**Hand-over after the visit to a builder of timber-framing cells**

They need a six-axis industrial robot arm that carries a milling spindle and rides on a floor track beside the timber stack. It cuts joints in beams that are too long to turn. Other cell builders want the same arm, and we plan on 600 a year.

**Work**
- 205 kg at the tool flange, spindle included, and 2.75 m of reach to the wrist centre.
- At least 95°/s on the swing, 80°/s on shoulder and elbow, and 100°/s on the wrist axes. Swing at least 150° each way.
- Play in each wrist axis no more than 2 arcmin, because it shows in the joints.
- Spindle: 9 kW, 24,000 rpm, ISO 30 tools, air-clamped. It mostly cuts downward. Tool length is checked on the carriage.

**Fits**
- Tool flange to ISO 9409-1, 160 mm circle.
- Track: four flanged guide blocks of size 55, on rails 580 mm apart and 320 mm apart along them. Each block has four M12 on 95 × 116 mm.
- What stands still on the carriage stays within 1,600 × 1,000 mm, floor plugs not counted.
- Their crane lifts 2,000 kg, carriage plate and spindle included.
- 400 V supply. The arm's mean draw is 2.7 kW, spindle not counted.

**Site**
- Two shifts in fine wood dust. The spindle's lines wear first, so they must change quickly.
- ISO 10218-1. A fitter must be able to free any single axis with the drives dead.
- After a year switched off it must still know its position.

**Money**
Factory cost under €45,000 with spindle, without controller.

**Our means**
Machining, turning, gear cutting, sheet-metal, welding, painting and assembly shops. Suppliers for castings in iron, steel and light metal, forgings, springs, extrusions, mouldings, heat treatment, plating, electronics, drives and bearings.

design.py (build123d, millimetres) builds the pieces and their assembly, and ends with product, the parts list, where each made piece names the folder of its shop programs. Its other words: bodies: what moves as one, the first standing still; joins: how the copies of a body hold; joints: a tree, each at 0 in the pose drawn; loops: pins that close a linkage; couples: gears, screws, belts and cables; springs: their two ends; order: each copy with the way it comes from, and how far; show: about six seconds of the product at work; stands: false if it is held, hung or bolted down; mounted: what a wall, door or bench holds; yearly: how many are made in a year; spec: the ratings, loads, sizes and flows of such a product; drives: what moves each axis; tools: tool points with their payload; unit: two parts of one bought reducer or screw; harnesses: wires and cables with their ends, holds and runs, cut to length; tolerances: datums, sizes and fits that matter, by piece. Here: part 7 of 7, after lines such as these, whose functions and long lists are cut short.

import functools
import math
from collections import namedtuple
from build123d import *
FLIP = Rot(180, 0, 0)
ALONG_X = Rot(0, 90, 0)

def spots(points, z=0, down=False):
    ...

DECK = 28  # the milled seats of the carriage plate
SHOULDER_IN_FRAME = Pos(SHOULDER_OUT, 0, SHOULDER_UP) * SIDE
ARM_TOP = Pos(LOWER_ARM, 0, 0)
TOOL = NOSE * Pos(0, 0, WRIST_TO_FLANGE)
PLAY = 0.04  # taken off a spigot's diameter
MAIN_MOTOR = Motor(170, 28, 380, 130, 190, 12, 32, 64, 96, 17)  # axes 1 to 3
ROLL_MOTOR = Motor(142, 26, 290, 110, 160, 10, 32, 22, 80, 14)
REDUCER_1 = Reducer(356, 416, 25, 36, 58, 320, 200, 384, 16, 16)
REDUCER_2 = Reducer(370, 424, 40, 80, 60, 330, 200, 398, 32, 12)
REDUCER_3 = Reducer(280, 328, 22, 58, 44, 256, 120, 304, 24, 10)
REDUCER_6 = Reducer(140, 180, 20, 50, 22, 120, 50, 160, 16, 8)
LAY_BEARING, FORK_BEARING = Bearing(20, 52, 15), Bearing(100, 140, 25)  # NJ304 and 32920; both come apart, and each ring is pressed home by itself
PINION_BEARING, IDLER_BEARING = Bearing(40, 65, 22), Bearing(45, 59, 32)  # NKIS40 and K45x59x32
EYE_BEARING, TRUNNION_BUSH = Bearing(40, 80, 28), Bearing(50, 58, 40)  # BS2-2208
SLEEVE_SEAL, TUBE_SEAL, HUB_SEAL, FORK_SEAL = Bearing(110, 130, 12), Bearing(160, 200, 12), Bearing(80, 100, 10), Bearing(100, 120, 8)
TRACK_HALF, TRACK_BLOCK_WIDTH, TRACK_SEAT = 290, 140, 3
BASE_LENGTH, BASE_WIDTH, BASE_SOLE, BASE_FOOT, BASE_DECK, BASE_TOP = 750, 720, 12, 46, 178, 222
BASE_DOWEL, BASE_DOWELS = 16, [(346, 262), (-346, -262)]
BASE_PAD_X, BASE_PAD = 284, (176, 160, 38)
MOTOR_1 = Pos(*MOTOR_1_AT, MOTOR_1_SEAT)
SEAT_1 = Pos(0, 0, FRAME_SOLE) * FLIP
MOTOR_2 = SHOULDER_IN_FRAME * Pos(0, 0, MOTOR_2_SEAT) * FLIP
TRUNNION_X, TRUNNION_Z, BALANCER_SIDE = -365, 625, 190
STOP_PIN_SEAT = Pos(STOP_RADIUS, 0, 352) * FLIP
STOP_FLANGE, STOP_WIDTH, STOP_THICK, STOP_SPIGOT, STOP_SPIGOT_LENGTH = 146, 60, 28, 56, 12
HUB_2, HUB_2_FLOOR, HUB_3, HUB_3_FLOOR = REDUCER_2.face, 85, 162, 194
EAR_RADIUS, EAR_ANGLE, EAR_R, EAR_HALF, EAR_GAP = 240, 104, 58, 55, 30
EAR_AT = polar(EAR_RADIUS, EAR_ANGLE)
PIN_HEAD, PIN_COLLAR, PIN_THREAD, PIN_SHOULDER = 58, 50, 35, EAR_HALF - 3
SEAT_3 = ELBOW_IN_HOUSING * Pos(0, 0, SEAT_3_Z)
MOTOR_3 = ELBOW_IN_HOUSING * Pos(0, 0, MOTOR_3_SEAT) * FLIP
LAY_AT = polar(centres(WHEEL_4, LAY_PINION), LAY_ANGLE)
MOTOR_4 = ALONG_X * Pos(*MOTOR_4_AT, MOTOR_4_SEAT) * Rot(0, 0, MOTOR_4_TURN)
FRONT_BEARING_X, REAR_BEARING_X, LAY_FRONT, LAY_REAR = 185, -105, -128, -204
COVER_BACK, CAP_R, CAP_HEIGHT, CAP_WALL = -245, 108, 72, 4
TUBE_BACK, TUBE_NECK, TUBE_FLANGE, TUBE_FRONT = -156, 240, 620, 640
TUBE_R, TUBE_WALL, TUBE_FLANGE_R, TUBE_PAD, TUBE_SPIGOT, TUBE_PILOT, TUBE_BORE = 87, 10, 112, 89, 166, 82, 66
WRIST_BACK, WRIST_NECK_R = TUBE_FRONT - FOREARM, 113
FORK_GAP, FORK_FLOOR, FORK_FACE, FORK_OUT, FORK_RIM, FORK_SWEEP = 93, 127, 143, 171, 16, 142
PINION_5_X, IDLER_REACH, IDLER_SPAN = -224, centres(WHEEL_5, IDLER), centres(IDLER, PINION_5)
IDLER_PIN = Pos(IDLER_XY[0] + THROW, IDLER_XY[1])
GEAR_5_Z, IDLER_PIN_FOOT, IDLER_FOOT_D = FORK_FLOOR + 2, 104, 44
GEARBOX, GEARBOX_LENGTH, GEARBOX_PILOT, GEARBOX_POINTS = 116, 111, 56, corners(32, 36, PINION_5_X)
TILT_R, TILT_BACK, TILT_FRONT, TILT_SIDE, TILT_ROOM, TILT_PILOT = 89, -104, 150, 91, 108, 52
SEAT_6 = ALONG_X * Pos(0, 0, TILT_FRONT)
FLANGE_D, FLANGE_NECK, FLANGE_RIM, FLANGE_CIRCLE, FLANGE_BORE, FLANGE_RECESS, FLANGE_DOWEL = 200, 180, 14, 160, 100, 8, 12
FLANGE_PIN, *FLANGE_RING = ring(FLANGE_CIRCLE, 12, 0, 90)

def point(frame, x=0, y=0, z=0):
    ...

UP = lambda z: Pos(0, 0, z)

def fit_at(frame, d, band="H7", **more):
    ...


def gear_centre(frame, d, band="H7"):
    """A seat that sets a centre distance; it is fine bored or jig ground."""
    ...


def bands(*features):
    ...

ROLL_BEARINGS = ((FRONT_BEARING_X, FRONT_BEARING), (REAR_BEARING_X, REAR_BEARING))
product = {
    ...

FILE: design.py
    "tolerances": {
        "Carriage plate": {**bands(*(fit_at(place, BASE_DOWEL, position=0.2) for place in spots(BASE_DOWELS, DECK / 2)), *({"at": [x, 0, DECK], "place": 0.1} for x in (-BASE_PAD_X, BASE_PAD_X))),
                           "datums": [[0, TRACK_HALF, TRACK_SEAT]]},
        "Base": bands(fit_at(UP(BASE_TOP - 3), REDUCER_1.pilot), *(fit_at(place, BASE_DOWEL + 0.1, position=0.15) for place in spots(BASE_DOWELS, 10))),
        "Turning frame": bands(fit_at(SEAT_1 * UP(-10), REDUCER_1.case, position=0.1), fit_at(MOTOR_1 * UP(-3), MAIN_MOTOR.spigot, position=0.1), fit_at(SHOULDER_IN_FRAME * UP(-10), REDUCER_2.case),
                               fit_at(MOTOR_2 * UP(-3), MAIN_MOTOR.spigot), fit_at(STOP_PIN_SEAT * UP(-6), STOP_SPIGOT, "H8")),
        "Lower arm": bands(fit_at(UP(HUB_2 + 3), REDUCER_2.pilot), fit_at(ARM_TOP * UP(HUB_3 + 3), REDUCER_3.pilot),
                           *(fit_at(Pos(*EAR_AT, BALANCER_SIDE + side * (EAR_GAP + 10)), d, "H8") for side, d in ((1, PIN_HEAD), (-1, EYE_BEARING.bore)))),
        "Arm housing": bands(fit_at(SEAT_3 * UP(-10), REDUCER_3.case), fit_at(MOTOR_3 * UP(-3), MAIN_MOTOR.spigot), *(gear_centre(ALONG_X * UP(x + 10), size.seat, "JS7") for x, size in ROLL_BEARINGS),
                             gear_centre(ALONG_X * Pos(*LAY_AT, LAY_FRONT + 8), LAY_BEARING.seat, "JS6"), gear_centre(MOTOR_4 * UP(-3), ROLL_MOTOR.spigot)),
        "Gear cover": bands(gear_centre(Pos(*LAY_AT, LAY_REAR - 8), LAY_BEARING.seat, "JS6"), fit_at(UP(COVER_BACK + 6), HUB_SEAL.outside, "H8")),
        "Forearm tube": bands(*(fit_at(ALONG_X * UP(x + 10), size.journal, "js6") for x, size in ROLL_BEARINGS), fit_at(ALONG_X * UP(TUBE_FRONT + 3), TUBE_SPIGOT - PLAY, "js7")),
        "Wrist housing": bands(*(gear_centre(side * UP(FORK_FLOOR - 10), FORK_BEARING.seat, "JS7") for side in (Pos(), FLIP)), gear_centre(IDLER_PIN * UP(FORK_FLOOR - 10), IDLER_FOOT_D, "JS8"),
                               gear_centre(Pos(PINION_5_X, 0, FORK_FLOOR - 10), PINION_BEARING.seat, "JS6"), gear_centre(Pos(PINION_5_X, 0, GEARBOX / 2 + 2), GEARBOX_PILOT),
                               fit_at(ALONG_X * UP(WRIST_BACK + 4), TUBE_SPIGOT)),
        "Tilt body": bands(fit_at(SEAT_6 * UP(-10), REDUCER_6.case), *(gear_centre(side * UP(TILT_SIDE - 3), TILT_PILOT) for side in (Pos(), FLIP))),
        "Tool flange": {"datums": [[FLANGE_NECK / 2, 0, 0], [0, 0, -4]], "features": [{"at": point(FLANGE_PIN, z=-7), "size": "H7", "position": 0.04}]},
        "together": [["Arm housing", "Gear cover"]],
    },
    "stands": False,
    "mounted": ["Carriage plate-1"],  # sixteen M12 hold it on the guide blocks of the cell's track, which is left out
    "spec": {"grams": 1620000, "volts": 400, "watts": 2700,  # arm 1,320 kg; spindle, carriage plate and pedestal are estimated at 300 kg
             "loads": [{"on": "Tool flange-1", "newtons": 2010, "way": [0, 0, -1], "at": point(TOOL)}], "mates": [["Tool flange-1", "PCD 160"]]},
}
